We run travelling wildlife exhibitions and build our own show figures in small numbers. Next season's river hall needs a large moving animal that visitors can stand beside.

1. We want a life-size animatronic crocodile, 5 m long. It stands on its four legs with no prop under belly or tail.
2. It needs five powered movements:
   - jaw, at least 35°
   - head, at least 15° to each side
   - neck, at least 15° up and down in all
   - tail, its end sweeping at least 1.2 m
   - breathing, the lower flanks moving at least 25 mm
3. The jaw opens in under 2 s. The other movements take 5 to 10 s a cycle.
4. The chin stays at least 100 mm above the floor.
5. Our control box gives 24 V DC, fused at 20 A, with one on/off run signal for each movement and one park signal. There is no other supply. Every movement must return to rest after a show.
6. Shows last up to a minute, with pauses, all day, outdoors and in rain.
7. A 250 N push or pull by hand on snout, lower jaw or tail, down or sideways, must leave no lasting bend.
8. A person caught in the mouth must be freed by pulling the jaw tip with 100 N or less. A blocked movement must not ruin its drive. If the neck's drive breaks, the head must not drop to the floor.
9. Staff wheel it through 1.8 m double doors. On site it is bolted to concrete with M12 anchors, on floors up to 20 mm out of level.
10. It weighs no more than 160 kg, with whatever it is moved on.
11. Drives and electrics must be reachable without cutting the skin.
12. We need 20 a year at a middle price: cost matters, but a figure that looks cheap is no use. Our workshop welds steel and works foam. Nobody there can carve a hide by hand.

---

## What the brief turns into

The hand load governs the steel. From the snout's frame to the neck axis is 1.39 m, so 250 N makes 350 N m. From the end of the tail's frame to the tail hinge is 1.47 m, or 370 N m. I work the tubes to 0.6 of S355's yield, 213 MPa.

The run signals only switch on and off. A motor therefore can't be told to reverse, and each joint's travel has to come from its mechanism.

## Main choices

| Question | Chosen | Rejected, and why |
|---|---|---|
| Drive | Motor turning one way, crank and rod | Motor on the joint: needs reversing. Air cylinders: no air on site |
| Tail | Two hinges, 15° each way | One hinge at 15°: 2 × 1770 × sin 15° = 0.92 m, short of 1.2 m |
| Joint cover | Stretch skin lapped onto foam | Overlapping hard shells: seams open to rain |
| Hide | Moulded foam | Carved foam: nobody can carve it |
| Moving | Loose trolley, drawn out on site | Castors on the base: steadier lengthwise, but in view all season |

## Standing on four legs

Snout load, head and neck put about 760 N m into the trunk at the forelegs. One 40 × 2 tube, with its rounded corners, would see about 220 MPa, which is over the limit. Two longerons halve that, and a spine above them closes the truss. Cross beams carry it on four steel legs, which stand on a 1585 × 930 base.

An M16 levelling foot under each leg takes one M12 anchor. It starts 83 mm above the floor and can go down 116 mm with its sleeve still fully engaged. That leaves 33 mm for lifting off the trolley and levelling.

## Cranks that set the travel

A 36.4 mm crank on a 200 mm lever swings the neck from 6° down to 14° up. The rest follow the same rule. Bought worm gearmotors hold their position unpowered, and a parking contact brings each crank home.

| Joint | Motor | Torque at joint, mid-stroke | Need |
|---|---|---|---|
| Neck | 60 N m | 329 N m | next to nothing in mid-swing, about 130 N m at the ends, where the crank gives most, plus skin |
| Head | 30 N m | 85 N m | a few N m of inertia, plus skin |
| Jaw | 12 N m | 34 N m | about 23 N m, plus skin |
| Tail | 30 N m | 112 N m | a few N m of inertia, plus skin |

**Neck.** I estimate 27 kg of head and jaw at 0.7 m and 13 kg of neck at 0.2 m, about 210 N m. Two springs of 4 mm wire would return only 65 N m, and the other 145 N m would drop the head if its drive broke. So the wire is 6.3 mm. Stretched 47 mm in mid-swing at about 13.3 N/mm, the two return 211 N m on a 170 mm mast, and the head floats there. They return about 340 N m at the low end and 76 N m at the high end, which asks at most about 12 of the motor's 60 N m.

At the low end the two pull 2.0 kN. That puts about 20 MPa into the mast, 24 MPa into the draw bolt and 140 MPa into the spring pins, and the chest post has a 3 mm wall for it. The springs' own hooks see about 840 MPa. Such wire has a strength of about 1300 MPa, and handbooks allow hooks about half of that for 100 000 strokes, so swivel hooks in coned ends, or springs under less stress, must replace them.

**Jaw.** It weighs about 8 kg at 0.45 m, or 35 N m, which would need 12.3 N m from a 12 N m motor. One spring gives back 12 N m in mid-stroke. Stretching the skin uses most of what that frees, so this skin is only 0.6 mm thick.

**Tail.** A crossed tie rod from the trunk bends the tip about as far again as the tail, without a sixth motor.

**Breathing.** One motor with two shaft ends works both flanks, through 17 mm cranks half a turn apart.

The 25 mm tail and head pivots have bearings 180 mm apart. At the tail, 370 N m of hand load and 130 N m of weight give 500 / 0.18 = 2.8 kN a bearing, against about 7.8 kN static.

## Giving way to a person

The jaw, head and tail cranks are gripped between friction facings under a disc spring. They slip at 19, 35 and 35 N m. At the jaw this is 54 N m in mid-stroke, or about 55 N at the tip, and it rises toward the ends.

At either end of a stroke, crank and rod lie in line and the hub can't slip. There a 250 N side load on the tail puts 3.3 kN into its rod, because the tip turns twice as far as the tail. That bends the 18 mm motor shaft with 162 N m, about 280 MPa where it is round and more across its flats. The tail lever sees about 220 MPa plus twist. At the jaw, 250 N some 0.9 m out puts 2.1 kN into the rod, and about 380 MPa into the 14 mm motor shaft.

If the neck's rod breaks, the springs hold the head near mid-swing. Let go at 14° up, it swings to little more than 6° down. A head a tenth heavier than I estimate would just reach the 50 mm rubber buffer, which the neck's lever meets at about 9° down.

## Materials and processes

| Pieces | Material | Process, and what it asks of the shape |
|---|---|---|
| Base, truss, neck, tail and jaw frames | S355 square tube | Sawn and welded: straight pieces, square or mitred ends |
| Hoops, stays, stringers | S235 rod, 6 mm | Rolled or sawn: one diameter throughout |
| Levers, bearing and motor plates | S355 | Laser cut: flat, any threads tapped afterwards |
| Cranks | 42CrMo4, bought hardened and tempered | Laser cut, never welded |
| Pivot shafts | C45 | Turned: head at one end, bolt and cap at the other |
| Hide | Open-cell polyurethane foam, 150 g/l | Moulded; trunk and tail part at the widest line so that each half draws |
| Joint skins | Stretch fabric, brushed with silicone | Laid over a former: 25 mm laps |
| Claws | Resin | Printed |

At 20 a year, sawing and laser cutting need no press tools. The hide's moulds are worth making because they replace carving on every figure.

## Power and cables

All motors together draw 340 W, or 14.2 A. Two sealed sockets on the right rail feed cables that run up the right foreleg to a fused board in a sealed box over the belly hatch. The head and jaw motors' leads cross the neck's pivot in a slack loop.

## Building and reaching it

The truss is welded first, with the waist hoops threaded on before the leg beams close it. It then joins the base and leg posts. After painting come bearings, motors, neck, head and tail. The neck springs are hooked on slack and stretched by a draw bolt, and are slackened again before the neck's rod comes off. The bare frame is run before foam, then skins, go on.

The belly hatch opens onto the board and the breathing motor, and the neck and tail motors lie just beyond its ends. Zipped sleeves at neck, hip and tail peel back for the rest.

## Check against the brief

| Need | Verdict |
|---|---|
| 5 m, on four legs | Met |
| Movements | Met by geometry: jaw 40° (35° asked), head ±20° (15°), neck 20° (15°), tail end 1.37 m (1.2 m), lower flank 34 mm at its rod (25 mm) |
| Timing | Jaw opens in 1.5 s, others take 7.5 to 8.6 s at rated speed; the jaw is to be tested, since its skin may take the motor's full 12 N m at the worst point, and the pull of the 2 mm skins on head, neck and tail is still to be measured |
| Chin clearance | Met, about 130 mm against 100 |
| 24 V, 20 A, park | Supply met at rated load, 14.2 A of 20. Parking takes 8.6 s at most of its 10 s signal, but is missed once a hub has slipped: the crank then parks out of place until it is reset by hand, which the clutches below must end. All five motors starting together would draw 28 to 30 A for a moment, so the board must stagger them, and that is to be tested |
| All-day shows, rain | To be tested once the neck springs' hooks are changed, and the life of the neck springs with it |
| 250 N by hand | Missed: main tubes stay under 213 MPa, but at the ends of the swing the jaw's motor shaft is the weakest spot, then the tail's shaft and lever |
| Freeing a person | Missed near the ends of the jaw's stroke; about 55 N in the middle |
| Blocked drive | To be tested: neck and breathing have only their fuses, which a stalled motor loads to about 160%; what gears and windings stand until these blow is to be worked out first |
| Broken neck drive | Met by the estimated weights: the springs carry the 210 N m, and the chin stays about 120 mm up. With 65 N m from them, the rubber would have 5 mm to stop a fall of 145 N m × 0.4 rad = 58 J |
| 1.8 m doors | Met, 1.53 m over the castor brakes |
| Anchors, uneven floor | Met, 33 mm for lift and levelling: 20 for the floor, 13 to clear the trolley |
| 160 kg | Missed: estimated at 181 kg |
| Service access | Met for the board and breathing motor; reach to the neck, head, tail and jaw motors to be tested |
| Middle price | Not costed: bought parts, moulds and workshop hours are to be priced for 20 a year |

The trolley is a trade-off of mine. With its beams 470 mm apart, about 130 N down on the tail's end would tip the figure, so they are 770 mm apart. The weight, 1776 N, lies about 2.19 m from the snout. With the castors turned the worst way, the tail's end then takes 1776 × 0.427 / 2.329, about 330 N. The snout takes 1776 × 0.277 / 1.913, about 255 N, and the levelling feet leave no room to reach further forward. That is too little to spare, so the figure must never be shown or run on its wheels.

To do next; none of it is in the model below yet, and all five hold up its release:

1. Replace the slip hubs by clutches at the hinges of jaw, head and tail that let go anywhere in the stroke, the jaw's at 54 N m, and catch again at one angle only; room and end stops are to be worked out.
2. Keep 250 N down on the snout from tipping the figure on its trolley: at 160 kg about 230 N would do it, and how to support it further forward is to be worked out.
3. Take out 21 kg and whatever the rest adds, trying a foam lighter than 150 g/l first.
4. Give the neck springs swivel hooks in coned ends, or fit springs under less stress.
5. Have the motor board stagger the motors' starts.

design.py (build123d, millimetres) builds the pieces and their assembly, and ends with product, the parts list, where each made piece names the folder of its shop programs. Its other words: bodies: what moves as one, the first standing still; joins: how the copies of a body hold; joints: a tree, each at 0 in the pose drawn; loops: pins that close a linkage; springs: their two ends; cables: drawn only; order: each copy with the way it comes from, and how far; show: about six seconds of the product at work; slings: cloth or cord fast to two bodies; yearly: how many are made in a year; spec: the ratings, loads, sizes and flows of such a product; drives: what moves each axis; tools: tool points with their payload. Part 1 of 5:

FILE: design.py
"""Animatronic crocodile, 5 m: a welded tube skeleton with five crank drives under a foam hide, whose skin stretches over the joints.

x is the animal's left, y runs from the snout to the tail, z is up.
"""
import math
from bisect import bisect
from collections import defaultdict, namedtuple
from functools import cache
from itertools import accumulate

from build123d import *


X, Y, Z = Vector(1, 0, 0), Vector(0, 1, 0), Vector(0, 0, 1)
ON_FLOOR = (Align.CENTER, Align.CENTER, Align.MIN)
HANGING = (Align.CENTER, Align.CENTER, Align.MAX)
SIDES = (1, -1)


def sin(degrees):
    return math.sin(math.radians(degrees))


def cos(degrees):
    return math.cos(math.radians(degrees))


def turned(vector, axis, degrees):
    return vector.rotate(Axis((0, 0, 0), axis), degrees)


def steps(a, b, count):
    return [a + (b - a) * k / count for k in range(count + 1)]


# ---------------------------------------------------------------- axes
LENGTH = 5000
NECK_Z, TAIL_Z = 690, 735  # heights of the body's middle line
JAW_AT = Vector(0, 980, 765)
YAW_AT = Vector(0, 1200, NECK_Z)
PITCH_AT = Vector(0, 1500, NECK_Z)
TAIL_AT = Vector(0, 3230, TAIL_Z)
TIP_AT = Vector(0, 4050, TAIL_Z)
FLANK_AT = Vector(254, 2400, 845)  # hinge line of the left flank
JAW_RANGE = (-35, 5)  # shut, wide open
PITCH_RANGE = (-6, 14)  # down, up: with the jaw wide open the chin stays 130 above the floor
YAW_SWING, TAIL_SWING, FLANK_SWING = 20, 15, 2.7  # each way
TAIL_POSE = 9  # the tail is parked this far to the left at each of its two hinges

# ---------------------------------------------------------------- standard parts
# size and wall of square tube to EN 10219
TUBE_50, TUBE_40, HEAVY_40, TUBE_30, HEAVY_30, TUBE_25, HEAVY_20, TUBE_20 = (50, 2), (40, 2), (40, 3), (30, 2), (30, 3), (25, 2), (20, 2), (20, 1.5)
BASE, BEAM, SPAR, BAR = TUBE_50[0], TUBE_40[0], TUBE_30[0], TUBE_20[0]
ROD = 6
CLEARANCE = {3: 3.2, 4: 4.5, 6: 6.6, 8: 9, 10: 11, 12: 13.5}
CAP_HEADS = {3: (5.5, 2.5), 4: (7, 3), 6: (10, 5), 10: (16, 8)}  # ISO 4762: diameter, key
HEX_HEADS = {6: (10, 4), 8: (13, 5.3), 10: (16, 6.4), 12: (18, 7.5)}  # ISO 4017: across flats, height
WASHERS = {10: (10.5, 20, 2), 12: (13, 24, 2.5)}  # ISO 7089: bore, outside, thickness
WIDE_WASHERS = {6: (6.4, 18, 1.6), 8: (8.4, 24, 2)}  # ISO 7093
CAP_SCREWS = {"Castor screw": (6, 10), "Hatch screw": (6, 12), "Motor screw": (6, 16), "Link pin": (10, 35), "Flank pin": (10, 45), "Crank pin": (10, 45),
              "Board screw": (3, 6), "Box screw": (4, 12)}
HEX_BOLTS = {"Pillow block bolt": (10, 30), "Big bearing bolt": (12, 40), "Small bearing bolt": (10, 35), "Big shaft bolt": (10, 25), "Small shaft bolt": (8, 20),
             "Crank bolt M6": (6, 12), "Crank bolt M8": (8, 16), "Slip bolt": (6, 16)}
LOCK_NUTS = {10: (8.4, 3), 12: (10.8, 3.6)}  # ISO 7040: heights of the hexagon and of its nylon ring
THIN_NUT = 5  # ISO 4035 M10
SHIM, SHIM_OUTSIDE, SHIM_TAB = 0.5, {25: 35, 17: 24}, 10  # slotted shims
EYE_BOLT, EYE_BOLT_LONG, EYE_BOLT_HEAD, EYE_BOLT_WIDE, DRAW_NUT = 12, 160, 25, 14, (18, 6)  # DIN 444 B, ISO 4035
DiscSpring = namedtuple("DiscSpring", "bore outside thick free")
SMALL_DISC_SPRING, BIG_DISC_SPRING = DiscSpring(14.2, 28, 1.5, 2.15), DiscSpring(18.3, 35.5, 2, 2.8)  # DIN 2093 A 28 and A 35.5
SHIM_PACK, SHIM_PACK_OUTSIDE = 1, {14: 20, 18: 25}  # DIN 988 shim rings
# bearing inserts UC205 and UC203: the inner ring's length, its short end and its outside
Insert = namedtuple("Insert", "bore seat width long short rim grub")
UC205, UC203 = Insert(25, 52, 17, 34.1, 14.3, 33.7, 5), Insert(17, 47, 17, 31, 12.7, 28.2, 4.8)
# housings UCFL205, UCFL203 and UCP205: middle is the height of the insert
Housing = namedtuple("Housing", "insert length width bolts hole foot height middle bolt")
UCFL205, UCFL203 = Housing(UC205, 130, 68, 99, 16, 14, 27, 16, 12), Housing(UC203, 113, 60, 90, 12, 12, 25.5, 15, 10)
UCP205, PILLOW_SLOT, PILLOW_BODY = Housing(UC205, 140, 38, 105, 13, 15, 71, 36.5, 10), 18, 27
BALL_D, BALL_WIDE, EYE_WIDE, ROD_EYE, ROD_END, ROD_END_TAPPED, PIN = 19.05, 14, 10.5, 26, 43, 20, 10  # rod end M10, ISO 12240-4
CASTOR_H, CASTOR_WHEEL, CASTOR_TRAIL, CASTOR_TOP, CASTOR_HOLES, CASTOR_SHEET = 70, 50, 23, 60, 48, 2.5
BUSH_OD, BUSH_LONG, BUSH_FLANGE = 16, 8, 3  # sintered bush 10 x 16 x 8, ISO 2795; sold s7, which is 0.01 to 0.05 tight in its H7 seat
SHOULDER_D, SHOULDER_LONG, SHOULDER_THREAD = 10, 10, 8  # ISO 7379
BUFFER_D, BUFFER_HIGH, BUFFER_STUD, BUFFER_STUD_LONG, BUFFER_TAPPED = 50, 50, 10, 28, 10  # rubber between two steel faces
SOCKET_THREAD, SOCKET_HOLE, SOCKET_SHELL = 20, 20.2, 38  # sealed panel sockets
GLAND, GLAND_THREAD, GLAND_HIGH = 16, 8, 25  # cable gland M16 x 1.5
# worm gearmotors, 24 V: radius and depth of the gearbox, the worm's offset, the can's diameter and length, radius of the three M6 bosses,
# and the shaft's diameter, flats and end thread
Motor = namedtuple("Motor", "box deep worm can long bosses shaft flats thread")
WIPER, MOTOR_60, MOTOR_100 = Motor(42, 34, 33, 60, 100, 25.4, 14, 11, 6), Motor(48, 38, 40, 63, 105, 34, 18, 14, 6), Motor(62, 56, 52, 80, 130, 45, 18, 14, 8)
TWIN_60 = MOTOR_60._replace(shaft=14, flats=11)  # with two shaft ends
BOSS, BOSS_ANGLES, NOSE_D, MOTOR_SCREW = 14, (90, 210, 330), 28, 6

# ---------------------------------------------------------------- skeleton: sizes
# trolley and base
DOLLY_X, DOLLY_YS, CASTOR_INSET, CASTOR_PLATE, CASTOR_PLATE_T = 720, (1880, 2650), 10, 70, 8
DOLLY_Z = CASTOR_H + CASTOR_PLATE_T + SPAR / 2
RAIL_X, BASE_YS = 440, (1690, 3225)
GRIP_PAD, GRIP_PAD_T = 40, 2  # rubber under the rails marks the trolley's place, and keeps the figure from slewing on it when it is steered by snout or tail
RAIL_Z = DOLLY_Z + SPAR / 2 + GRIP_PAD_T + BASE / 2
RAIL_TOP = RAIL_Z + BASE / 2
FORE_Y, HIND_Y, STRIDE = 1820, 2935, 215  # the right hind foot stands so much further back
HIP_STUB, KNEE_Z = 50, 480  # the bends in that leg's tube
# The trolley only moves the figure about the works. On site a levelling foot under each leg is screwed down until the base lifts off the trolley,
# which is drawn out sideways, and each foot is bolted to the floor by an M12 anchor. The feet are drawn screwed up into the legs' posts
JACK, JACK_LONG, JACK_NUT, JACK_HEX, JACK_PLATE, JACK_PLATE_T, ANCHOR_REACH = 16, 180, (24, 8), (24, 10), 60, 6, 65
SLEEVE_D, SLEEVE_PROUD = 25, 3
# pivots: the hub's tube and length, the bushes' collars, the bearing plates and their reach from the post, the shaft's head and end thread
Pivot = namedtuple("Pivot", "name unit tube hub collar plate reach head thread")
BIG, SMALL = Pivot("Big", UCFL205, HEAVY_40, 140, 10, 8, 90, 32, 10), Pivot("Small", UCFL203, TUBE_30, 70, 8, 6, 70, 26, 8)
SHAFT_PLAY, SHAFT_SHORT, SHAFT_HEAD, SHAFT_TAPPED, END_CAP_T = 0.02, 0.7, 6, 22, 6  # the shaft ends inside its ring, so that the bolt clamps the stack
# A hub's bushes are welded in on a dummy shaft. It goes between its bearings with 1 of play, and two slotted shims, picked to fill that, are slid in over the shaft with a smear of retaining compound.


def plate_face(pivot):
    """From the middle of a hub to the plates that carry its flange bearings."""
    return pivot.hub / 2 + pivot.unit.insert.long - pivot.unit.insert.short + pivot.unit.middle


def stack(pivot):
    """Length of a hub with its two inner rings."""
    return pivot.hub + 2 * pivot.unit.insert.long


# trunk truss
PAD_T, PAD_LONG, PAD_WIDE = 10, 150, 50
PILLOW_X = stack(BIG) / 2 - UC205.short
LONGERON_X, LONGERON_TOP = 90, NECK_Z - UCP205.middle - PAD_T
LONGERON_Z = LONGERON_TOP - BEAM / 2
FORE_BEAM_Z, HIND_BEAM_Z, SPINE_Z = LONGERON_TOP + BEAM / 2, 770, 880
REAR_POST_Y = TAIL_AT.Y - BIG.reach - BEAM / 2
TRUSS_FROM, TRUSS_TO, SPINE_FROM = PITCH_AT.Y - PAD_LONG / 2, REAR_POST_Y + BEAM / 2, FORE_Y - BEAM / 2
STOP_Y, HANGER_SPAN, BRACE_LEAN = 1580, 100, 35
OUTRIGGER_X, OUTRIGGER_Y, LUG_T = 215, 262, 12
# V frames of skull and jaw: half widths at the root and the nose, length, and where the braces lie
V_ROOT, V_NOSE, V_LONG, V_BRACES = 122, 28, 930, (320, 620)
V_TAPER = math.degrees(math.atan((V_ROOT - V_NOSE) / V_LONG))
SKULL_TILT, JAW_TILT, JAW_DROP = 16, 18, 77
DROP_BAR = (BEAM, BAR, JAW_DROP - SPAR)  # the flat bar that hangs the jaw's V from its hub
SKULL_V = Plane(JAW_AT + Vector(0, 20, 100), -X, turned(Z, X, -SKULL_TILT))
JAW_V = Plane(JAW_AT - turned(Z, X, JAW_TILT) * JAW_DROP, -X, turned(Z, X, JAW_TILT))
CHEEK_X, HEAD_BARS = plate_face(SMALL), 40
NECK_POST_Y, NECK_POST, TAIL_POST_Y, TAIL_POST = YAW_AT.Y + BIG.reach + BEAM / 2, 240, TIP_AT.Y - SMALL.reach - BEAM / 2, 165
TIP_RISE, TIP_SPINE = 2.4, 640
TIP_RUN, TIP_LIFT = turned(Y, X, TIP_RISE), Pos(TIP_AT) * Rot(TIP_RISE, 0, 0) * Pos(-TIP_AT)
# cages of rod: each hoop's y, the height of its centre and its radius; the stringers' angles from the crown
HIP_RISE = (TAIL_Z - NECK_Z) / 460
HOOPS = {"Head hoop": (1165, 706, 256), "Neck hoop": (1425, NECK_Z, 250), "Shoulder hoop": (FORE_Y - BEAM / 2 - ROD / 2, NECK_Z, 280),
         "Waist hoop": (2030, NECK_Z, 308), "Hip hoop": (HIND_Y + BEAM / 2 + ROD / 2, NECK_Z + 188 * HIP_RISE, 278), "Rump hoop": (3095, NECK_Z + 325 * HIP_RISE, 256),
         **{f"Tail hoop {k}": (y, TAIL_Z, r) for k, y, r in zip("ABC", (3530, 3710, 3910), (192, 165, 135))},
         **{f"Tip hoop {k}": (y, TAIL_Z, r) for k, y, r in zip("ABC", (4240, 4385, 4530), (86, 67, 48))}}
SECOND_NECK_HOOP, SECOND_WAIST_HOOP = (PITCH_AT.Y + BEAM / 2 + 1.5 * ROD, *HOOPS["Neck hoop"][1:]), (2770, *HOOPS["Waist hoop"][1:])
EIGHT, ROUND_LEGS = [22.5 + 45 * k for k in range(8)], [0, 35, 68, 125, 180, -125, -68, -35]
CAGES = {"Neck": (HOOPS["Neck hoop"], SECOND_NECK_HOOP, EIGHT), "Chest": (HOOPS["Shoulder hoop"], HOOPS["Waist hoop"], ROUND_LEGS),
         "Waist": (HOOPS["Waist hoop"], SECOND_WAIST_HOOP, [15, 48, 155, -155, -48, -15]), "Hip": (SECOND_WAIST_HOOP, HOOPS["Rump hoop"], ROUND_LEGS),
         "Tail": (HOOPS["Tail hoop A"], HOOPS["Tail hoop C"], EIGHT), "Tip": (HOOPS["Tip hoop A"], HOOPS["Tip hoop C"], [45, 135, -135, -45])}
OVERHANG, SET_DOWN, BEDDED = 6, 0.15, 1  # a stringer's ends past its hoops; how far it sinks into them as it is welded, and the foam onto it
CAGE = 1.5 * ROD - BEDDED  # from a hoop's middle line to the foam
# a stay is a chord behind or ahead of its hoop, so far from the middle; those on the neck's hub only run upward, and leave the link's pin free
STAYS = {"Head": CHEEK_X + SMALL.plate + ROD / 2, "Neck": BEAM / 2 + ROD / 2, "Hub": 55, "Waist": LONGERON_X + BEAM / 2 + ROD / 2, "Rump": LONGERON_X + BEAM / 2 + ROD / 2,
         "Tail": BEAM / 2 + ROD / 2, "Tip": TUBE_25[0] / 2 + ROD / 2}
FOOT_PLATE_R, FOOT_PLATE_T, TOE_ROD_FROM, TOE_RODS, LONG_TOE = 75, 4, 40, {"Short toe rod": 160, "Long toe rod": 270}, 320

# ---------------------------------------------------------------- drives: sizes
# along a motor's shaft from its mounting face: plate, crank, spacer, and the middle of the link
MOTOR_PLATE_T, CRANK_SEAT, LEVER_T, SPACER, LEVER_END, FLATS_PLAY = 8, 18, 10, 11, 15, 0.05
SPACER_BORE, SPACER_D, SPACER_NOSE, SPACER_FOOT = 10.2, 14.5, 3, 24  # the wide foot takes the bending of a link's pin
PIN_STACK = SPACER + BALL_WIDE / 2
LINK_PLANE = CRANK_SEAT + LEVER_T + PIN_STACK
# Jaw, head and tail give way to a hand: their cranks are gripped between two facings, two keyed discs and a disc spring. With a friction of 0.35 they
# slip at 19 and 35 N m, under the gears' peaks of 30 and 60, so that a blocked motor runs on and the jaw can be pulled open.
DRIVE_DISC, DRIVE_DISC_T, FACING_T, SLIP_CAP, SLIP_CAP_T, SLIP_PLAY, SLIP_SPACER = 50, 4, 1, 22, 4, 0.2, 19
# The cap seats on the shaft's end. Rings are added to the shim pack on the shaft's collar, or taken from it, until the hub slips at its torque.
Slip = namedtuple("Slip", "disc facing spring size travel newton_metres")
LIGHT_SLIP = Slip("Jaw drive disc", "Jaw facing", "Jaw slip spring", SMALL_DISC_SPRING, 0.25, 19)
FIRM_SLIP = Slip("Drive disc", "Facing", "Slip spring", BIG_DISC_SPRING, 0.3, 35)
SLIPS = {"Jaw": LIGHT_SLIP, "Yaw": FIRM_SLIP, "Tail": FIRM_SLIP}
SLIP_SEAT = CRANK_SEAT + DRIVE_DISC_T + FACING_T
SLIP_TOP, SLIP_PLANE = SLIP_SEAT + LEVER_T + FACING_T + DRIVE_DISC_T, SLIP_SEAT + LEVER_T + SLIP_SPACER + BALL_WIDE / 2
OVERRUN = 0.5  # a crank swings its lever so many degrees past the range
JAW_LEVER, YAW_LEVER, NECK_LEVER, TAIL_LEVER, TIP_LEVER = 115, 150, 200, 170, 70
Drive = namedtuple("Drive", "motor mount throw rod crank_pin pin")


def crank_drive(motor, at, axis, pin, limits, rod, toward, shaft, can, plane=SLIP_PLANE):
    """A crank and rocker whose crank stands on the chord of the lever's swing. pin: the lever's, as drawn;
    toward: the side on which the motor lies; shaft and can: the ways that these point; plane: from the motor's face to the link."""
    foot = at + axis * (pin - at).dot(axis)
    half = (limits[1] - limits[0]) / 2 + OVERRUN
    middle = turned(pin - foot, axis, sum(limits) / 2)
    chord = axis.cross(middle).normalized()
    centre = foot + middle * cos(half) + chord * math.copysign(rod, chord.dot(toward))
    throw, gap = round(middle.length * sin(half), 1), pin - centre
    angle = math.degrees(math.acos((throw ** 2 + gap.length ** 2 - rod ** 2) / (2 * throw * gap.length)))
    return Drive(motor, Plane(centre - shaft * plane, can, shaft), throw, rod, centre + turned(gap.normalized(), shaft, angle) * throw, pin)


JAW_BACK, JAW_CAN = turned(Y, X, JAW_TILT), 10  # the jaw motor's can leans back, past the bearing's bolt
YAW_LINK_Z, TIE_Z, NECK_LINK_X = 721, 780, -32
NECK_LEAN = sum(PITCH_RANGE) / 2  # of the neck's lever, which hangs plumb in mid-swing
TAIL_RANGE = (-TAIL_SWING - TAIL_POSE, TAIL_SWING - TAIL_POSE)
TAIL_TURN, TIP_TURN = (Pos(at) * Rot(0, 0, -TAIL_POSE) * Pos(-at) for at in (TAIL_AT, TIP_AT))
TAIL_PIN, TIP_PIN = Vector(TAIL_LEVER, TAIL_AT.Y, LONGERON_TOP + SLIP_PLANE), Vector(TIP_LEVER, TIP_AT.Y, TIE_Z)
TIE_FROM, TIE_TO = Vector(-TIP_LEVER, TAIL_AT.Y, TIE_Z), (TAIL_TURN * TIP_TURN * Pos(TIP_PIN)).position
DRIVES = {"Jaw": crank_drive(WIPER, JAW_AT, X, JAW_AT + JAW_BACK * JAW_LEVER + X * (CHEEK_X + SMALL.plate - SLIP_PLANE), JAW_RANGE, 120, Z, -X, turned(-Z, X, JAW_CAN)),
          "Yaw": crank_drive(MOTOR_60, YAW_AT, Z, Vector(YAW_LEVER, YAW_AT.Y, YAW_LINK_Z), (-YAW_SWING, YAW_SWING), 180, Y, -Z, -Y),
          "Neck": crank_drive(MOTOR_100, PITCH_AT, -X, PITCH_AT + X * NECK_LINK_X - turned(Z, X, NECK_LEAN) * NECK_LEVER, PITCH_RANGE, 420, Y, -X, -Y, LINK_PLANE),
          "Tail": crank_drive(MOTOR_60, TAIL_AT, -Z, (TAIL_TURN * Pos(TAIL_PIN)).position, TAIL_RANGE, 380, -Y, Z, -Y)}
# breathing: two cranks half a turn apart push the flanks' middle ribs
BREATH_THROW, RIB_PIN, RIB_T, RIB_DEEP, RIB_FROM, RIB_TO, RIB_RODS, END_FLOAT = 17, Vector(225, 0, 505), 5, 22, 21, -48, (17, -20, -43), 0.6
BREATH_DEEP = TWIN_60.deep + 2 * BOSS
BREATH_LINK_Y = FLANK_AT.Y - BREATH_DEEP / 2 - LINK_PLANE
DRIVES["Breathing"] = Drive(TWIN_60, Plane((0, FLANK_AT.Y - BREATH_DEEP / 2, RIB_PIN.Z), -X, -Y), BREATH_THROW, math.hypot(RIB_PIN.X, BREATH_THROW),
                            Vector(0, BREATH_LINK_Y, RIB_PIN.Z + BREATH_THROW), RIB_PIN + Y * BREATH_LINK_Y)
RIB_R = HOOPS["Waist hoop"][2] + CAGE
RIB_Y = OUTRIGGER_Y + SPAR / 2 + LUG_T + END_FLOAT + BUSH_FLANGE
FLANK_LONG, FLANK_BAR_X = 2 * RIB_Y + 2 * RIB_T + 2 * OVERHANG, RIB_R - RIB_DEEP + 1
RIB_HORN, RIB_PLAY = 8, 0.4  # two horns of each rib fork the bar, and are welded to its top and its underside
MOTOR_REACH = 130  # of the plates of the tail and breathing motors
# lengths of the links: the short ones are M10 studding, the long ones a tube with a stud in each end
LINKS = {**{name: drive.rod for name, drive in DRIVES.items()}, "Tie": (TIE_TO - TIE_FROM).length}
LINK_TUBE, LINK_TAPPED, LINK_STUD, STUD_IN = (14, 3), 20, 45, 17
LINK_TUBES = {name: round(LINKS[name] - 2 * (ROD_END + 2 * THIN_NUT + 4)) for name in ("Neck", "Tail", "Tie")}
STUDDING = {name: 5 * round((long - 2 * (ROD_END - STUD_IN)) / 5) for name, long in LINKS.items() if name not in LINK_TUBES}
# tension springs: wire, outside, coils and free length; they hook into grooves in their pins
Spring = namedtuple("Spring", "wire outside coils free")
NECK_SPRING, JAW_SPRING = Spring(6.3, 40, 27, 237), Spring(3.5, 26, 38, 175)  # the neck's carry the whole head in mid-swing
SPRING_PIN, PIN_HOLE, GROOVE_D, NECK_GROOVE, JAW_GROOVE, NECK_SPRING_X, PIN_END = 12, 12.4, 10, 6.45, 4.15, 28.5, 6
MAST_PIN, CHEST_PIN = PITCH_AT + Z * 170, Vector(0, SPINE_FROM - 22, 835)
JAW_LEVER_X = DRIVES["Jaw"].pin.X - PIN_STACK
JAW_SPRING_X = (JAW_LEVER_X - CHEEK_X - SMALL.plate) / 2
JAW_SPRING_ARM, CHEEK_PIN = 80, JAW_AT + Vector(0, 95, -205)
JAW_PIN = JAW_AT + JAW_BACK * JAW_SPRING_ARM
STOP_DROP, STOP_LUG_WIDE, STOP_LAP = 125, 70, 32  # the buffer lies so far below the neck's axis, on a lug that laps onto the back of its cross tube
# The motor board hangs in a sealed box right over the belly's hatch, with its fuses and lamps toward it
TRAY_T, BOX_SIZE, BOX_WALL, BOX_CORNER, BOX_BOSS, LID_T, BOX_LUG, BOX_LUG_T = 3, (140, 190, 48), 3, 8, 6, 4, (48, 104), 7
TRAY_AT = Vector(0, 2160, LONGERON_TOP - BEAM)
BOX = Plane(TRAY_AT - Z * TRAY_T, X, -Z).location
BOARD_SIZE, BOARD_T, BOARD_HOLES = (100, 160), 1.6, (90, 75)
BOARD, PLUG_HIGH = BOX * Pos(0, 0, BOX_WALL + BOX_BOSS), 16  # the wires enter their plugs from the side
BOARD_PLUGS = {"Power": (-24, 70), "Signal": (0.75, 70), **{name: (35.5, y) for name, y in (("Tail", -63), ("Breathing", -39), ("Neck", -15), ("Yaw", 15), ("Jaw", 39))}}
CABLE_WAY = 14  # the harness runs outside the tubes, in a channel through the right foreleg
VOLTS, MOTOR_WATTS = 24, {"Jaw": 60, "Yaw": 60, "Neck": 100, "Breathing": 60, "Tail": 60}  # drawn at rated load
RPM = {"Jaw": 20, "Yaw": 8, "Neck": 7, "Breathing": 8, "Tail": 8}
SOCKET_AT, SOCKET_PITCH, SOCKET_PLATE_T = Vector(-RAIL_X - BASE / 2, FORE_Y + 180, RAIL_Z), 36, 2
TIE_PAD, TIE_BAND, TIE_WIDE = 1.5, 1.2, 4.8
# service hatch in the belly: half width, its ends, its flat inner face; the strap that it is glued to, and the screws' distance from its ends
HATCH_X, HATCH_YS, HATCH_Z, STRAP_WIDE, STRAP_T, HATCH_SCREW, HATCH_LUG_T = 114, (2044, 2756), 377, 30, 3, 26, 8
HATCH_SCREWS = [Vector(0, y - end * HATCH_SCREW, HATCH_Z) for y, end in zip(HATCH_YS, (-1, 1))]

# ---------------------------------------------------------------- skeleton: cut lists
V_SIDE = (V_LONG - SPAR / 2 - BAR / 2) / cos(V_TAPER)
KNEE, HIP = Vector(-RAIL_X, HIND_Y + STRIDE, KNEE_Z), Vector(-RAIL_X, HIND_Y, HIND_BEAM_Z - HIP_STUB)
KNEE_MITRE = (HIP - KNEE).get_angle(Z) / 2


def v_half(y):
    """From the middle of a V frame to the middle of its side tube."""
    return V_ROOT - (V_ROOT - V_NOSE) * y / V_LONG


def v_brace(y):
    return TUBE_20, 2 * v_half(y) - BAR / cos(V_TAPER), -V_TAPER, V_TAPER


# section, length along the middle, and the mitres at its start and its end
TUBES = {"Trolley beam": (TUBE_30, 2 * DOLLY_X, -45, 45), "Trolley end": (TUBE_30, DOLLY_YS[1] - DOLLY_YS[0], -45, 45),
         "Left rail": (TUBE_50, BASE_YS[1] - BASE_YS[0], -45, 45), "Base end": (TUBE_50, 2 * RAIL_X, -45, 45),
         "Foreleg post": (TUBE_40, FORE_BEAM_Z - RAIL_TOP, 0, 45), "Hindleg post": (TUBE_40, HIND_BEAM_Z - RAIL_TOP, 0, 45), "Fore beam": (TUBE_40, 2 * RAIL_X, -45, 45),
         "Longeron": (TUBE_40, TRUSS_TO - TRUSS_FROM, 0, 0), "Cross tube": (TUBE_40, 2 * LONGERON_X - BEAM, 0, 0), "Spine": (TUBE_40, TRUSS_TO - SPINE_FROM, 0, 0),
         "Chest post": (HEAVY_40, SPINE_Z - FORE_BEAM_Z - BEAM, 0, 0), "Hip post": (TUBE_30, HIND_BEAM_Z - LONGERON_Z - BEAM, 0, 0),
         "Spine post": (TUBE_30, SPINE_Z - HIND_BEAM_Z - BEAM, 0, 0), "Rear post": (HEAVY_40, SPINE_Z - LONGERON_Z, 0, 0),
         "Truss brace": (TUBE_20, (SPINE_Z - LONGERON_Z - BEAM) / cos(BRACE_LEAN), BRACE_LEAN, BRACE_LEAN), "Outrigger": (TUBE_30, 2 * OUTRIGGER_X, 0, 0),
         "Flank bar": (TUBE_20, FLANK_LONG, 0, 0), "Big hub": (BIG.tube, BIG.hub - 2 * BIG.collar, 0, 0), "Small hub": (SMALL.tube, SMALL.hub - 2 * SMALL.collar, 0, 0),
         "Neck post": (HEAVY_40, NECK_POST, 0, 0), "Neck tube": (HEAVY_40, PITCH_AT.Y - NECK_POST_Y - BEAM, 0, 0), "Head bar": (TUBE_30, 2 * CHEEK_X, 0, 0),
         "V root": (HEAVY_30, 2 * V_ROOT + 1.4 * BAR, 0, 0), "V side": (HEAVY_20, V_SIDE, V_TAPER, V_TAPER),
         "V nose": (TUBE_20, 2 * V_NOSE + 1.4 * BAR, 0, 0), "V rear brace": v_brace(V_BRACES[0]), "V front brace": v_brace(V_BRACES[1]),
         "Tail spine": (TUBE_40, TAIL_POST_Y - TAIL_AT.Y - BEAM, 0, 0), "Tail post": (TUBE_40, TAIL_POST, 0, 0), "Tip spine": (TUBE_25, TIP_SPINE, TIP_RISE, 0),
         "Shank post": (TUBE_40, KNEE_Z - RAIL_TOP, 0, KNEE_MITRE), "Thigh tube": (TUBE_40, (HIP - KNEE).length, -KNEE_MITRE, -KNEE_MITRE), "Hip stub": (TUBE_40, HIP_STUB, 0, 45)}
BEVELS = {"Hip stub": -KNEE_MITRE}  # its start is cut across the plane of its mitre
TUBES["Right rail"], TUBES["Hind beam"] = TUBES["Left rail"], TUBES["Fore beam"]
# holes in one wall, for the feet's sleeves, the springs' draw bolt and the ends of the pillow blocks' bolts: the way in, how far along the tube, diameter
TUBE_HOLES = {**{name: [(way, y - BASE_YS[0], SLEEVE_D) for way in (Y, -Y) for y in (FORE_Y, hind)] for name, hind in (("Left rail", HIND_Y), ("Right rail", KNEE.Y))},
              "Chest post": [(way, CHEST_PIN.Z - FORE_BEAM_Z - BEAM / 2, CLEARANCE[EYE_BOLT]) for way in (Y, -Y)],
              "Longeron": [(Y, (PAD_LONG + side * UCP205.bolts) / 2, CLEARANCE[12]) for side in SIDES]}


def stay_of(hoop):
    return hoop.replace("hoop", "stay")


RODS = {**TOE_RODS, "Flank rod": FLANK_LONG, "Hub stay": round(math.sqrt(SECOND_NECK_HOOP[2] ** 2 - STAYS["Hub"] ** 2) + 1 + BEAM / 2),
        **{f"{name} stringer": round(math.hypot(b[0] - a[0], abs(b[2] - a[2]) + b[1] - a[1])) + 2 * OVERHANG for name, (a, b, angles) in CAGES.items()},
        **{stay_of(name): 2 * round(math.sqrt(r ** 2 - STAYS[name.split()[0]] ** 2) + 1) for name, (y, z, r) in HOOPS.items() if name.split()[0] in STAYS}}

# ---------------------------------------------------------------- hide: sizes
# y, half width, height of the widest line, height of the crown, fullness (2 is an ellipse)
UPPER = [(0, 16, 1108, 1118, 2), (14, 54, 1101, 1140, 2), (50, 92, 1088, 1162, 2.1), (120, 114, 1068, 1174, 2.2), (200, 108, 1052, 1160, 2.2),
         (280, 112, 1016, 1116, 2.2), (380, 144, 964, 1082, 2.1), (480, 156, 934, 1056, 2.1), (600, 160, 886, 1036, 2.1), (700, 182, 838, 1026, 2.1),
         (790, 200, 808, 1020, 2.1), (900, 226, 796, 1014, 2.2), (1000, 264, 776, 1010, 2.2), (1130, 314, 716, 1008, 2.2), (1250, 326, 694, 1006, 2.3),
         (1340, 318, NECK_Z, 1004, 2.3), (1500, 312, NECK_Z, 1006, 2.3), (1620, 302, NECK_Z, 1004, 2.3), (1850, 334, NECK_Z, 1022, 2.4),
         (2100, 366, NECK_Z, 1040, 2.5), (2450, 380, NECK_Z, 1048, 2.5), (2750, 368, NECK_Z, 1044, 2.5), (2950, 334, 707, 1032, 2.4),
         (3230, 284, TAIL_Z, 1004, 2.3), (3550, 232, TAIL_Z, 962, 2.3), (3900, 174, TAIL_Z, 916, 2.3), (4050, 150, TAIL_Z, 900, 2.3), (4200, 128, 741, 886, 2.3),
         (4500, 88, 754, 872, 2.3), (4750, 58, 764, 846, 2.2), (4930, 32, 772, 812, 2), (LENGTH, 10, 775, 788, 2)]
# the same for the lower jaw, throat and belly, with the height of the underside
LOWER = [(0, 16, 430, 420, 2), (14, 56, 432, 394, 2), (50, 94, 438, 370, 2.2), (120, 116, 452, 360, 2.3), (200, 110, 468, 360, 2.3),
         (280, 112, 490, 364, 2.3), (380, 140, 536, 374, 2.3), (480, 156, 582, 384, 2.3), (600, 160, 618, 398, 2.3), (700, 182, 646, 410, 2.3),
         (790, 200, 680, 416, 2.3), (900, 226, 734, 406, 2.3), (1000, 264, 768, 378, 2.3), (1130, 314, 716, 344, 2.2), (1250, 326, 694, 330, 2.1),
         (1340, 318, NECK_Z, 336, 2.1), (1500, 312, NECK_Z, 354, 2.1), (1620, 302, NECK_Z, 376, 2.2), (1850, 334, NECK_Z, 368, 2.3),
         (2100, 366, NECK_Z, 348, 2.3), (2450, 380, NECK_Z, 334, 2.3), (2750, 368, NECK_Z, 342, 2.3), (2950, 334, 707, 390, 2.2),
         (3230, 284, TAIL_Z, 460, 2.2), (3550, 232, TAIL_Z, 502, 2.2), (3900, 174, TAIL_Z, 550, 2.2), (4050, 150, TAIL_Z, 570, 2.2), (4200, 128, 741, 590, 2.2),
         (4500, 88, 754, 640, 2.2), (4750, 58, 764, 692, 2.1), (4930, 32, 772, 738, 2), (LENGTH, 10, 775, 764, 2)]
# mounds on the skull (eye, skull table, nostril): x, y, reach across, reach along, height
MOUNDS = [(128, 940, 66, 100, 62), (186, 1130, 72, 118, 52), (38, 112, 40, 58, 14)]
# creases (behind the eye, corner of the mouth, under the jowl): depth, width, and their way in y and z
CREASES = [(15, 22, [(1000, 990), (1040, 925), (1110, 885), (1220, 880)]), (20, 30, [(1030, 815), (1130, 800), (1220, 770), (1275, 720)]),
           (17, 36, [(1300, 650), (1250, 560), (1130, 490), (960, 440)])]
EYE_Y, EYE_ROUND, EYE_D = 925, 0.46, 40
# legs, as level sections: z, x, y, half width, half length
ANKLE_X, ANKLE_Z, ANKLE_R = 462, 310, 82
FORELEG = [(ANKLE_Z, ANKLE_X, FORE_Y, ANKLE_R, ANKLE_R), (400, 472, 1848, 88, 92), (480, 482, 1874, 100, 108), (550, 482, 1880, 116, 128),
           (620, 454, 1850, 132, 156), (700, 400, 1796, 140, 166), (770, 335, 1752, 130, 140), (830, 272, 1732, 96, 100), (865, 230, 1730, 44, 46)]
HINDLEG = [(ANKLE_Z, ANKLE_X, HIND_Y, ANKLE_R, ANKLE_R), (400, 466, 2935, 86, 86), (500, 464, 2935, 102, 100), (600, 448, 2942, 130, 112),
           (700, 420, 2955, 160, 118), (780, 394, 2968, 168, 114), (840, 362, 2980, 150, 96), (885, 316, 2990, 106, 68), (908, 262, 2995, 44, 34)]
STRIDING = [(z, x, y + STRIDE * share, *size) for (z, x, y, *size), share in zip(HINDLEG, (1, 1, 0.93, 0.58, 0.19, 0.03, 0, 0, 0))]
# each leg's sections, the y and top of its upright post, and the y and z of its beam
LEG_FORMS = {"fore": (FORELEG, FORE_Y, FORE_BEAM_Z, FORE_Y, FORE_BEAM_Z), "hind": (HINDLEG, HIND_Y, HIND_BEAM_Z, HIND_Y, HIND_BEAM_Z),
             "striding": (STRIDING, KNEE.Y, KNEE_Z, HIND_Y, HIND_BEAM_Z)}
# feet: side, ankle's y, the sole's height there, its rise outward and to the rear, and each toe's heading (outward of ahead) and length
FEET = {"left fore": (1, FORE_Y, 218, -0.30, 0.31, [(-42, 300), (-19, 380), (0, 340), (30, 255), (64, 215)]),
        "right fore": (-1, FORE_Y, 222, -0.1, 0.39, [(-42, 290), (-17, 400), (4, 470), (25, 400), (52, 300)]),
        "left hind": (1, HIND_Y, 196, -0.28, 0.06, [(-24, 340), (-5, 390), (15, 320), (40, 215)]),
        "right hind": (-1, HIND_Y + STRIDE, 196, -0.28, 0.06, [(-24, 340), (-5, 390), (15, 320), (40, 215)])}
TOE = [(0, 58, 100), (0.3, 56, 90), (0.5, 45, 72), (0.68, 38, 60), (0.82, 31, 48), (0.93, 26, 42), (1, 18, 30)]  # share of its length, half width, height
HEEL_R = 104
LEG_WALL, THIGH_FROM = 30, 420  # the legs are hollow from this height up
SHOULDER = 0.25  # share of a scale that slopes down to its groove
SOFT_RISE = 2  # of the flat scales of throat and belly
SEAM = 3  # round the hatch, and between palate and gullet
# The foam stops short of each joint, and a skin of stretch fabric, sealed with the same silicone as the foam, spans the gap and laps onto both sides.
# It stretches by 60% under the shut jaw, and by 45% at most elsewhere. The gaps' ends
SKIN, LAP = 2, 25
NECK_GAP, HIP_GAP, TAIL_GAP = (1280, 1585), (3150, 3480), (3960, 4180)
LIGHT_SKIN = 0.6  # under the jaw, whose motor has to stretch it: an elastane knit, of which a sealed strip 50 wide gives 60% under 4.5 N or less
# The skin under the jaw lies square to the lip, and is free from the jaw's rim to the throat's; these are given at the height of the hinge.
JAW_SKIN_FROM, JAW_RIM, THROAT_RIM, LIP_RISE = 650, 960, 1020, 24
JAW_SKIN_AT = Plane((0, 790, 682), X, turned(Z, X, LIP_RISE))
# how the rows of scales lean, as y and tangent: on jaw and throat rearward as they fall, but forward toward the jaw's rim, on the tail toward its pose
LIP_LEAN, POSE_LEAN = sin(LIP_RISE) / cos(LIP_RISE), sin(TAIL_POSE) / cos(TAIL_POSE)
JAW_FAN = [(0, 0), (50, 0), (JAW_SKIN_FROM, LIP_LEAN), (JAW_RIM, -0.36)]
THROAT_FAN = [(JAW_SKIN_FROM, LIP_LEAN), (THROAT_RIM + LAP, LIP_LEAN), (NECK_GAP[0] - LAP, 0), (NECK_GAP[0], 0)]
TAIL_FAN = [(0, 0), *(row for a, b in (HIP_GAP, TAIL_GAP) for row in ((a - LAP, 0), (a, 0), (b, POSE_LEAN), (b + LAP, POSE_LEAN))), (4600, 0), (LENGTH, 0)]
# The foam is open-cell polyurethane, risen freely to 150 g/l. It is moulded, not carved, and denser for it, so the walls are only 25 to 80 thick


def lined(cage, y):
    """The room round a cage at y: y, the height of its centre, and its radius."""
    a, b = CAGES[cage][:2]
    share = (y - a[0]) / (b[0] - a[0])
    return y, a[1] + (b[1] - a[1]) * share, a[2] + (b[2] - a[2]) * share + CAGE


WAIST_ROOM = [lined("Chest", NECK_GAP[1] - 50), lined("Waist", HOOPS["Waist hoop"][0]), lined("Waist", SECOND_WAIST_HOOP[0] + 20)]
HIP_ROOM = [lined("Hip", SECOND_WAIST_HOOP[0] + 12), lined("Hip", TAIL_AT.Y)]
TAIL_ROOM = [lined("Tail", HIP_GAP[1] - 50), lined("Tail", TAIL_GAP[0] + 50)]
TIP_ROOM = [lined("Tip", 4100), lined("Tip", 4730)]
PLATE_PITCH, PLATE_FROM, SHIELDS_FROM = 100, 1650, 1412  # rows of back plates, and the nape's shields
PLATE_ROWS = range(PLATE_FROM, HIP_GAP[0], PLATE_PITCH)
BACK_END = PLATE_ROWS[7]  # back and rump are moulded apart, and glued in a groove between the plates
KEELS = [(k / 10.5, high) for k, high in ((1, 19), (3, 22), (5, 25), (7, 26), (9, 17))]  # share of the way round, height
# a breathing flank's skin: its ends, and the heights of its grooves, of which the second and the last but one bound the opening under it
FLANK_FROM, FLANK_TO, FLANK_GROOVES, FLANK_KEEL = 2050, 2750, (827, 807, 772, 718, 660, 600, 544, 490, 440, 420), 9
FLANK_FREE = (20, 12, 25)  # free skin at the ends of the flank's pad, above it and below it
# bays between the rods, in the back (x and y) and in a flank (y and z), and the wall that they leave
BACK_BAYS, BAY_WALL = [(30, 148, 1815, 2015), (96, 218, 2045, 2755), (30, 136, 2785, 3080)], 24
FLANK_BAYS = [(*ys, *zs) for ys in ((2125, 2322), (2360, 2675)) for zs in ((492, 568), (598, 765))]
LINING, LINING_PROUD, LINING_INSET = 10, 2, 20
# the gullet: radius, half width at its rim and at the hinge, wall, and its top edge in degrees above straight ahead
GULLET_R, GULLET_X, GULLET_HUB, GULLET_WALL, GULLET_TO = 92, 174, 202, 8, 32
# a claw's sections: how far out, half width, half height, drop
CLAW, CLAW_UP = [(0, 13, 12, 0), (18, 11.5, 10, 4), (38, 7, 6, 13), (54, 2, 1.8, 25)], 14


# ---------------------------------------------------------------- hide: surfaces and scales
def along(rows, s):
    """A table's values at s, on curves that pass through its rows and never overshoot them."""
    k = min(max(bisect([r[0] for r in rows], s) - 1, 0), len(rows) - 2)
    rate = lambda j, i: (rows[j + 1][i] - rows[j][i]) / (rows[j + 1][0] - rows[j][0])

    def slope(j, i):
        p, q = rate(max(j - 1, 0), i), rate(min(j, len(rows) - 2), i)
        return 2 * p * q / (p + q) if p * q > 0 else 0

    h = rows[k + 1][0] - rows[k][0]
    t = (s - rows[k][0]) / h
    return [(1 + 2 * t) * (1 - t) ** 2 * rows[k][i] + t * (1 - t) ** 2 * h * slope(k, i) + t * t * (3 - 2 * t) * rows[k + 1][i] + t * t * (t - 1) * h * slope(k + 1, i)
            for i in range(1, len(rows[0]))]


def off_line(p, way):
    """How far a point lies from a line of several straights."""
    nearest = []
    for a, b in zip(way, way[1:]):
        t = min(max(sum((p[i] - a[i]) * (b[i] - a[i]) for i in (0, 1)) / math.dist(a, b) ** 2, 0), 1)
        nearest.append(math.dist(p, [a[i] + t * (b[i] - a[i]) for i in (0, 1)]))
    return min(nearest)


@cache
def quarter(y, side):
    """A quarter of the body's section at y, from the crown (side 1) or the underside (-1) to the widest line, with the run along it."""
    w, mid, crown, n = along(UPPER if side > 0 else LOWER, y)
    points = []
    for t in steps(0, math.pi / 2, 120):
        r = (math.sin(t) ** n + abs(math.cos(t)) ** n) ** (-1 / n)
        x, high = w * r * math.sin(t), (crown - mid) * r * math.cos(t)
        if side > 0:
            high += min(1, 4 * math.cos(t)) * sum(h * math.exp(-(((x - mx) / rx) ** 2 + ((y - my) / ry) ** 2) ** 1.4) for mx, my, rx, ry, h in MOUNDS)
        carved = sum(deep * math.exp(-(off_line((y, mid + high), way) / wide) ** 2) for deep, wide, way in CREASES) if 850 < y < 1420 else 0
        points.append((x - carved * math.sin(t) * min(1, 6 * math.cos(t)), high))
    return mid, points, [0, *accumulate(math.dist(a, b) for a, b in zip(points, points[1:]))]


def spot(side, y, share):
    """The point of the hide at y, a share of the way round from the crown (0) to the widest line (1); it runs on mirrored."""
    mid, points, run = quarter(y, side)
    turn = (share + 2) % 4 - 2
    s = run[-1] * (1 - abs(abs(turn) - 1))
    k = min(bisect(run, s) - 1, len(run) - 2)
    x, high = (a + (b - a) * (s - run[k]) / (run[k + 1] - run[k]) for a, b in zip(points[k], points[k + 1]))
    return Vector(math.copysign(x, turn), y, mid + (high if abs(turn) <= 1 else -high))


def upper(y, share):
    return spot(1, y, share)


def lower(y, share):
    return spot(-1, y, share)


def flank(y, share):
    """Both halves as one surface: 0 at the crown, 2 at the underside."""
    turn = (share + 2) % 4 - 2
    return upper(y, turn) if abs(turn) <= 1 else lower(y, math.copysign(2, turn) - turn)


def flank_at(y, z):
    """The point of the left flank at a height."""
    wide, mid, crown, n = along(UPPER if z > NECK_Z else LOWER, y)
    return Vector(wide * (1 - abs((z - mid) / (crown - mid)) ** n) ** (1 / n), y, z)


def leaning(surface, fan, reach):
    """A surface whose rows lean as a table says; reach: how far a point lies from the line that they turn about."""
    def point_at(u, share):
        k = min(bisect([row[0] for row in fan], u), len(fan) - 1)
        (a, first), (b, last) = fan[k - 1:k + 1]
        lean, point = first + (last - first) * (u - a) / (b - a), surface(u, share)
        for _ in range(4 if lean else 0):
            point = surface(round(u + reach(point) * lean), share)
        return Vector(point.X, u + reach(point) * lean, point.Z)

    return point_at


def under_head(fan):
    return leaning(lower, fan, lambda point: JAW_AT.Z - point.Z)


def round_tail(side):
    return leaning(upper if side > 0 else lower, TAIL_FAN, lambda point: point.X)


def lofted(surface, stations, points=8, seam=2):
    """A smooth solid through a surface's sections, with so many points to a quarter."""
    shares = steps(seam, seam + 4, 4 * points)[:-1]
    return Solid.make_loft([Wire([Edge.make_spline([surface(u, v) for v in shares], periodic=True, parameters=list(range(len(shares) + 1)))]) for u in stations])


def thirds(marks):
    """Three stations in each cell: its groove and its two shoulders."""
    return [a + (b - a) * share for a, b in zip(marks, marks[1:]) for share in (0, SHOULDER, 1 - SHOULDER)] + [marks[-1]]


def columns(count):
    """The grooves between so many and a half scales on each side; the half ones lie across the parting."""
    return [k / (count + 0.5) for k in range(-count - 1, count + 2)]


def scale_net(surface, rows, grooves, rise, pull, axis=Y, ridge=lambda u, v: 0, wander=0, cloth=False):
    """The control points of a surface that is set with scales: a domed patch in each cell between rows and grooves.
    rise: the dome's height at a place; ridge: that of a keel which stands in place of a groove; wander: how far the grooves zigzag.
    Each dome is laid back until it draws along the pull, unless it is of cloth."""
    sideways, shares, net = axis.cross(pull), thirds(grooves), []
    for i, u in enumerate(thirds(rows)):
        row, inside = min(i // 3, len(rows) - 2), i % 3 > 0
        middle = (rows[row] + rows[row + 1]) / 2
        zigzag = wander * (2 * (0, SHOULDER, 1 - SHOULDER)[i % 3] - 1) * (-1) ** (i // 3)
        line = [surface(u, v) for v in thirds([v + zigzag * (-1) ** k * (abs(v) < 0.85) for k, v in enumerate(grooves)])]
        way = math.copysign(1, (line[-1] - line[0]).dot(sideways))
        outward = [(q - p).cross(axis).normalized() * way for p, q in zip([line[0], *line[:-1]], [*line[1:], line[-1]])]
        high = [rise(middle, abs(grooves[j // 3] + grooves[j // 3 + 1]) / 2) if j % 3 else ridge(middle, abs(v)) * (0.5 + 0.25 * (i % 3)) for j, v in enumerate(shares)]
        line = [p + n * (1.7 * h * inside) for p, n, h in zip(line, outward, high)]
        for side, step, first in ((way, -1, len(line) - 4), (-way, 1, 3)) if rows[0] < u < rows[-1] and not cloth else ():
            for j in range(first, len(line) // 2, step):
                gap = line[j] - line[j - step]
                line[j] -= sideways * (side * max(gap.dot(sideways) * side + 0.025 * abs(gap.dot(pull)), 0))
        net.append(line)
    return net


def patches(net):
    return [Face.make_bezier_surface([line[j:j + 4] for line in net[i:i + 4]]) for i in range(0, len(net) - 1, 3) for j in range(0, len(net[0]) - 1, 3)]


def curves(line):
    return [Edge.make_bezier(*line[k:k + 4]) for k in range(0, len(line) - 1, 3)]


def strip(one, other):
    """The ruled faces between two lines of control points."""
    return [Face.make_bezier_surface([one[k:k + 4], other[k:k + 4]]) for k in range(0, len(one) - 1, 3)]


def rims(net):
    return [net[0], net[-1], *([line[end] for line in net] for end in (0, -1) if not is_ring(net))]


def enclosed(faces):
    body = Solid(Shell(faces))
    return body if body.volume > 0 else Solid(body.wrapped.Complemented())


def scaled(*pattern, **more):
    """The solid between a net of scales and the chord behind it."""
    net = scale_net(*pattern, **more)
    first, last, *sides = rims(net)
    ends = [Face(Wire([*curves(line), Edge.make_line(line[-1], line[0])])) for line in (first, last)]
    return enclosed([*patches(net), *strip(*sides), *ends])


def plinth(net, pull, level):
    """The solid between a net and a plane behind it, toward which it spreads."""
    middle = (net[0][0] + net[0][-1] + net[-1][0] + net[-1][-1]) / 4
    foot = lambda point: (spread := point + (point - middle) / 4) + pull * (level - spread.dot(pull))
    feet = [steps(foot(line[0]), foot(line[-1]), len(line) - 1) for line in rims(net)]
    floor = Face(Wire([edge for line in feet for edge in curves(line)]))
    return enclosed([*patches(net), *(face for pair in zip(rims(net), feet) for face in strip(*pair)), floor])


def is_ring(net):
    return (net[0][0] - net[0][-1]).length < 0.001


def raised(net, pull, thick):
    """The net that lies a skin's thickness further out; its ends stay square to y, and its hems level."""
    ring, count = is_ring(net), len(net[0]) - 1
    facets = {(i, j): (net[i + 1][j + 1] - net[i][j]).cross(net[i][j + 1] - net[i + 1][j]).normalized() for i in range(len(net) - 1) for j in range(count)}
    out = math.copysign(thick, sum(facets.values(), Vector()).dot(pull))

    def mitre(i, j):
        near = [facets[cell] for row in (i - 1, i) for column in (j - 1, j) if (cell := (row, column % count if ring else column)) in facets]
        mean = sum(near, Vector()) / len(near)
        step = Vector(mean.X, mean.Y * (0 < i < len(net) - 1), mean.Z * (ring or 0 < j < count))
        return step * (out / step.dot(mean))

    return [[point + mitre(i, j) for j, point in enumerate(line)] for i, line in enumerate(net)]


def across(outline, reach=900):
    """A side outline, as edges in x = 0, drawn across the whole body."""
    return Solid.extrude(Face(Wire(outline)).translate(X * -reach), X * 2 * reach)


def lines(points):
    return [Edge.make_line(a, b) for a, b in zip(points, points[1:])]


def widest(surface, y0, y1, lift=0):
    """The widest line from y0 to y1, seen from the side."""
    points = [Vector(0, y, surface(y, 1).Z + lift) for y in steps(y0, y1, round((y1 - y0) / 25))]
    return Edge.make_line(points[0], points[-1]) if max(p.Z for p in points) - min(p.Z for p in points) < 0.01 else Edge.make_spline(points)


def beyond(parting, way):
    """All that lies on one side of a parting line (edges in x = 0, end to end)."""
    a, b = parting[0] @ 0, parting[-1] @ 1
    out = (Y if way.Z else Z) * 500
    far = way * 1200
    return across([*parting, *lines([b, b + out, b + out + far, a - out + far, a - out, a])])


def oval_room(rows, side, count=12):
    """A room through ellipses across y: y, height of the middle, half width, half height."""
    def surface(y, share):
        z, wide, high = along(rows, y)
        return Vector(wide * math.sin(share * math.pi / 2), y, z + side * high * math.cos(share * math.pi / 2))

    return lofted(surface, steps(rows[0][0], rows[-1][0], count), 4)


def round_room(rows, side):
    """The round room that the cages fit."""
    fine = [[a + (b - a) * share for a, b in zip(first, second)] for first, second in zip(rows, rows[1:]) for share in steps(0, 1, 8)[:-1]] + [rows[-1]]
    return oval_room([(y, z, r, r) for y, z, r in fine], side, round((rows[-1][0] - rows[0][0]) / 50))


def waist_room(side):
    return Solid.make_loft([Wire([Edge.make_circle(r, Plane((0, y, z), Z * -side, Y))]) for y, z, r in WAIST_ROOM], True)


def block(x0, x1, y0, y1, z0, z1):
    return Solid.make_box(x1 - x0, y1 - y0, z1 - z0, Plane((x0, y0, z0)))


def pocket(x0, x1, y0, y1, z0, z1, way, draft=1.5):
    """A block that widens along the way it is drawn out, and runs on that way."""
    face = block(x0, x1, y0, y1, z0, z1).faces().sort_by(Axis((0, 0, 0), way))[0].outer_wire()
    size = face.bounding_box().size
    grow = 400 * math.tan(math.radians(draft))
    far = block(*(c + s * grow * (d > 1) + w * 400 for lo, hi, d, w in zip((x0, y0, z0), (x1, y1, z1), size, way) for c, s in ((lo, -1), (hi, 1))))
    return Solid.make_loft([face, far.faces().sort_by(Axis((0, 0, 0), way))[0].outer_wire()], True)


def shell(form):
    """A piece of hide from its form: the outer body, the side of the parting that goes, the rooms, and what stands up from the parting."""
    with BuildPart() as piece:
        add(form["body"])
        add(form["open"], mode=Mode.SUBTRACT)
        for room in form.get("rooms", []):
            add(room, mode=Mode.SUBTRACT)
        if form.get("proud"):
            add(form["proud"])
    return piece.part


def sheet(form):
    """A piece of skin from its form: the net of its inner face, and its thickness if that is not the usual one."""
    inner, outer = form["net"], raised(form["net"], form["pull"], form.get("thick", SKIN))
    with BuildPart() as piece:
        add(enclosed([*patches(inner), *patches(outer), *(face for pair in zip(rims(inner), rims(outer)) for face in strip(*pair))]))
    return piece.part


def mirrored(piece):
    with BuildPart() as other:
        add(piece.mirror(Plane.YZ))
    return other.part

# ---------------------------------------------------------------- hide: head
# rooms: y, height of the middle, half width, half height
SKULL_ROOM = [(520, 917, 92, 106), (700, 836, 136, 160), (790, 806, 160, 184), (900, 794, 186, 188), (1000, 770, 216, 206), (HOOPS["Head hoop"][0], 706, 258, 258), (1250, NECK_Z, 274, 282),
              (1345, NECK_Z, 286, 282)]
THROAT_ROOM = [(960, 757, 212, 334), (1100, 730, 246, 346), (HOOPS["Head hoop"][0], 706, 258, 326), (1250, 694, 280, 330), (1345, NECK_Z, 286, 318)]
JAW_ROOM = [(480, 584, 100, 140), (700, 648, 142, 202), (800, 688, 160, 238), (900, 736, 176, 290), (1005, 772, 206, 330)]


def mouth_plan(surface, inset, back):
    """The mouth's outline from above, inset from the lips, as a tall prism."""
    left = [Vector(surface(y, 1).X - inset * 1.05, y + inset * max(0, 1 - y / 110), 0) for y in (14, 50, 120, *steps(200, back, 9))]
    curve = Edge.make_spline([*(Vector(-p.X, p.Y) for p in left[::-1]), Vector(0, inset), *left])
    return Solid.extrude(Face(Wire([curve, Edge.make_line(curve @ 1, curve @ 0)])), Z * 1400)


def mouth_band(surface, lift0, lift1, back):
    a, b = widest(surface, 0, back + 20, lift0), widest(surface, 0, back + 20, lift1)
    return across([a, Edge.make_line(a @ 1, b @ 1), b, Edge.make_line(b @ 0, a @ 0)])


def tube_bed(frame, way):
    """The flat bed that a jaw's V frame lies on, open toward the mouth."""
    ends = [(v_half(y) + BAR / 2 + 7, frame.from_local_coords((0, y, -way * BAR / 2))) for y in (V_LONG + BAR, 100)]
    rim = lambda grow, out: Wire.make_polygon([p + Vector(s * (half + grow), t * grow, way * out) for (half, p), s, t in ((ends[0], -1, -1), (ends[0], 1, -1), (ends[1], 1, 1), (ends[1], -1, 1))])
    return Solid.make_loft([rim(0, 0), rim(6, 200)], True)


def eye_seat(side=1):
    """The plane on which an eye is glued."""
    at = upper(EYE_Y, side * EYE_ROUND)
    facing = Vector(side * 0.78, -0.12, 0.61).normalized()
    return Plane(at + facing * 5, Y.cross(facing), facing)


def graded(y0, y1, first, last):
    """Rows whose length grows evenly from first to last."""
    count = round(2 * (y1 - y0) / (first + last))
    marks = [0, *accumulate(steps(first, last, count - 1))]
    return [y0 + (y1 - y0) * m / marks[-1] for m in marks]


@cache
def form_skull():
    def ridge(y, v):
        brow, ear, nostril = 850 < y < 1000 and 0.3 < v < 0.4, 1010 < y < 1230 and 0.55 < v < 0.65, 80 < y < 150 and 0.2 < v < 0.3
        return 11 * brow + 9 * ear + 7 * nostril

    land = NECK_GAP[0] - LAP
    body = scaled(upper, [0, 6, 20, *graded(48, land, 36, 60), NECK_GAP[0]], columns(8), lambda y, v: (1.7 + y / 520) * (20 < y < land), Z, ridge=ridge, wander=0.022)
    lids = [Solid.make_cone(EYE_D / 2 + 26, EYE_D / 2 + 4, 34, eye_seat(side).offset(-34)) for side in (1, -1)]
    rebate = mouth_plan(upper, LINING_INSET, JAW_AT.Y - 60) & mouth_band(upper, -30, LINING - LINING_PROUD, JAW_AT.Y)
    return dict(pull=Z, body=body.fuse(*lids), open=beyond([widest(upper, 0, 1350)], -Z), rooms=[oval_room(SKULL_ROOM, 1), tube_bed(SKULL_V, -1), rebate])
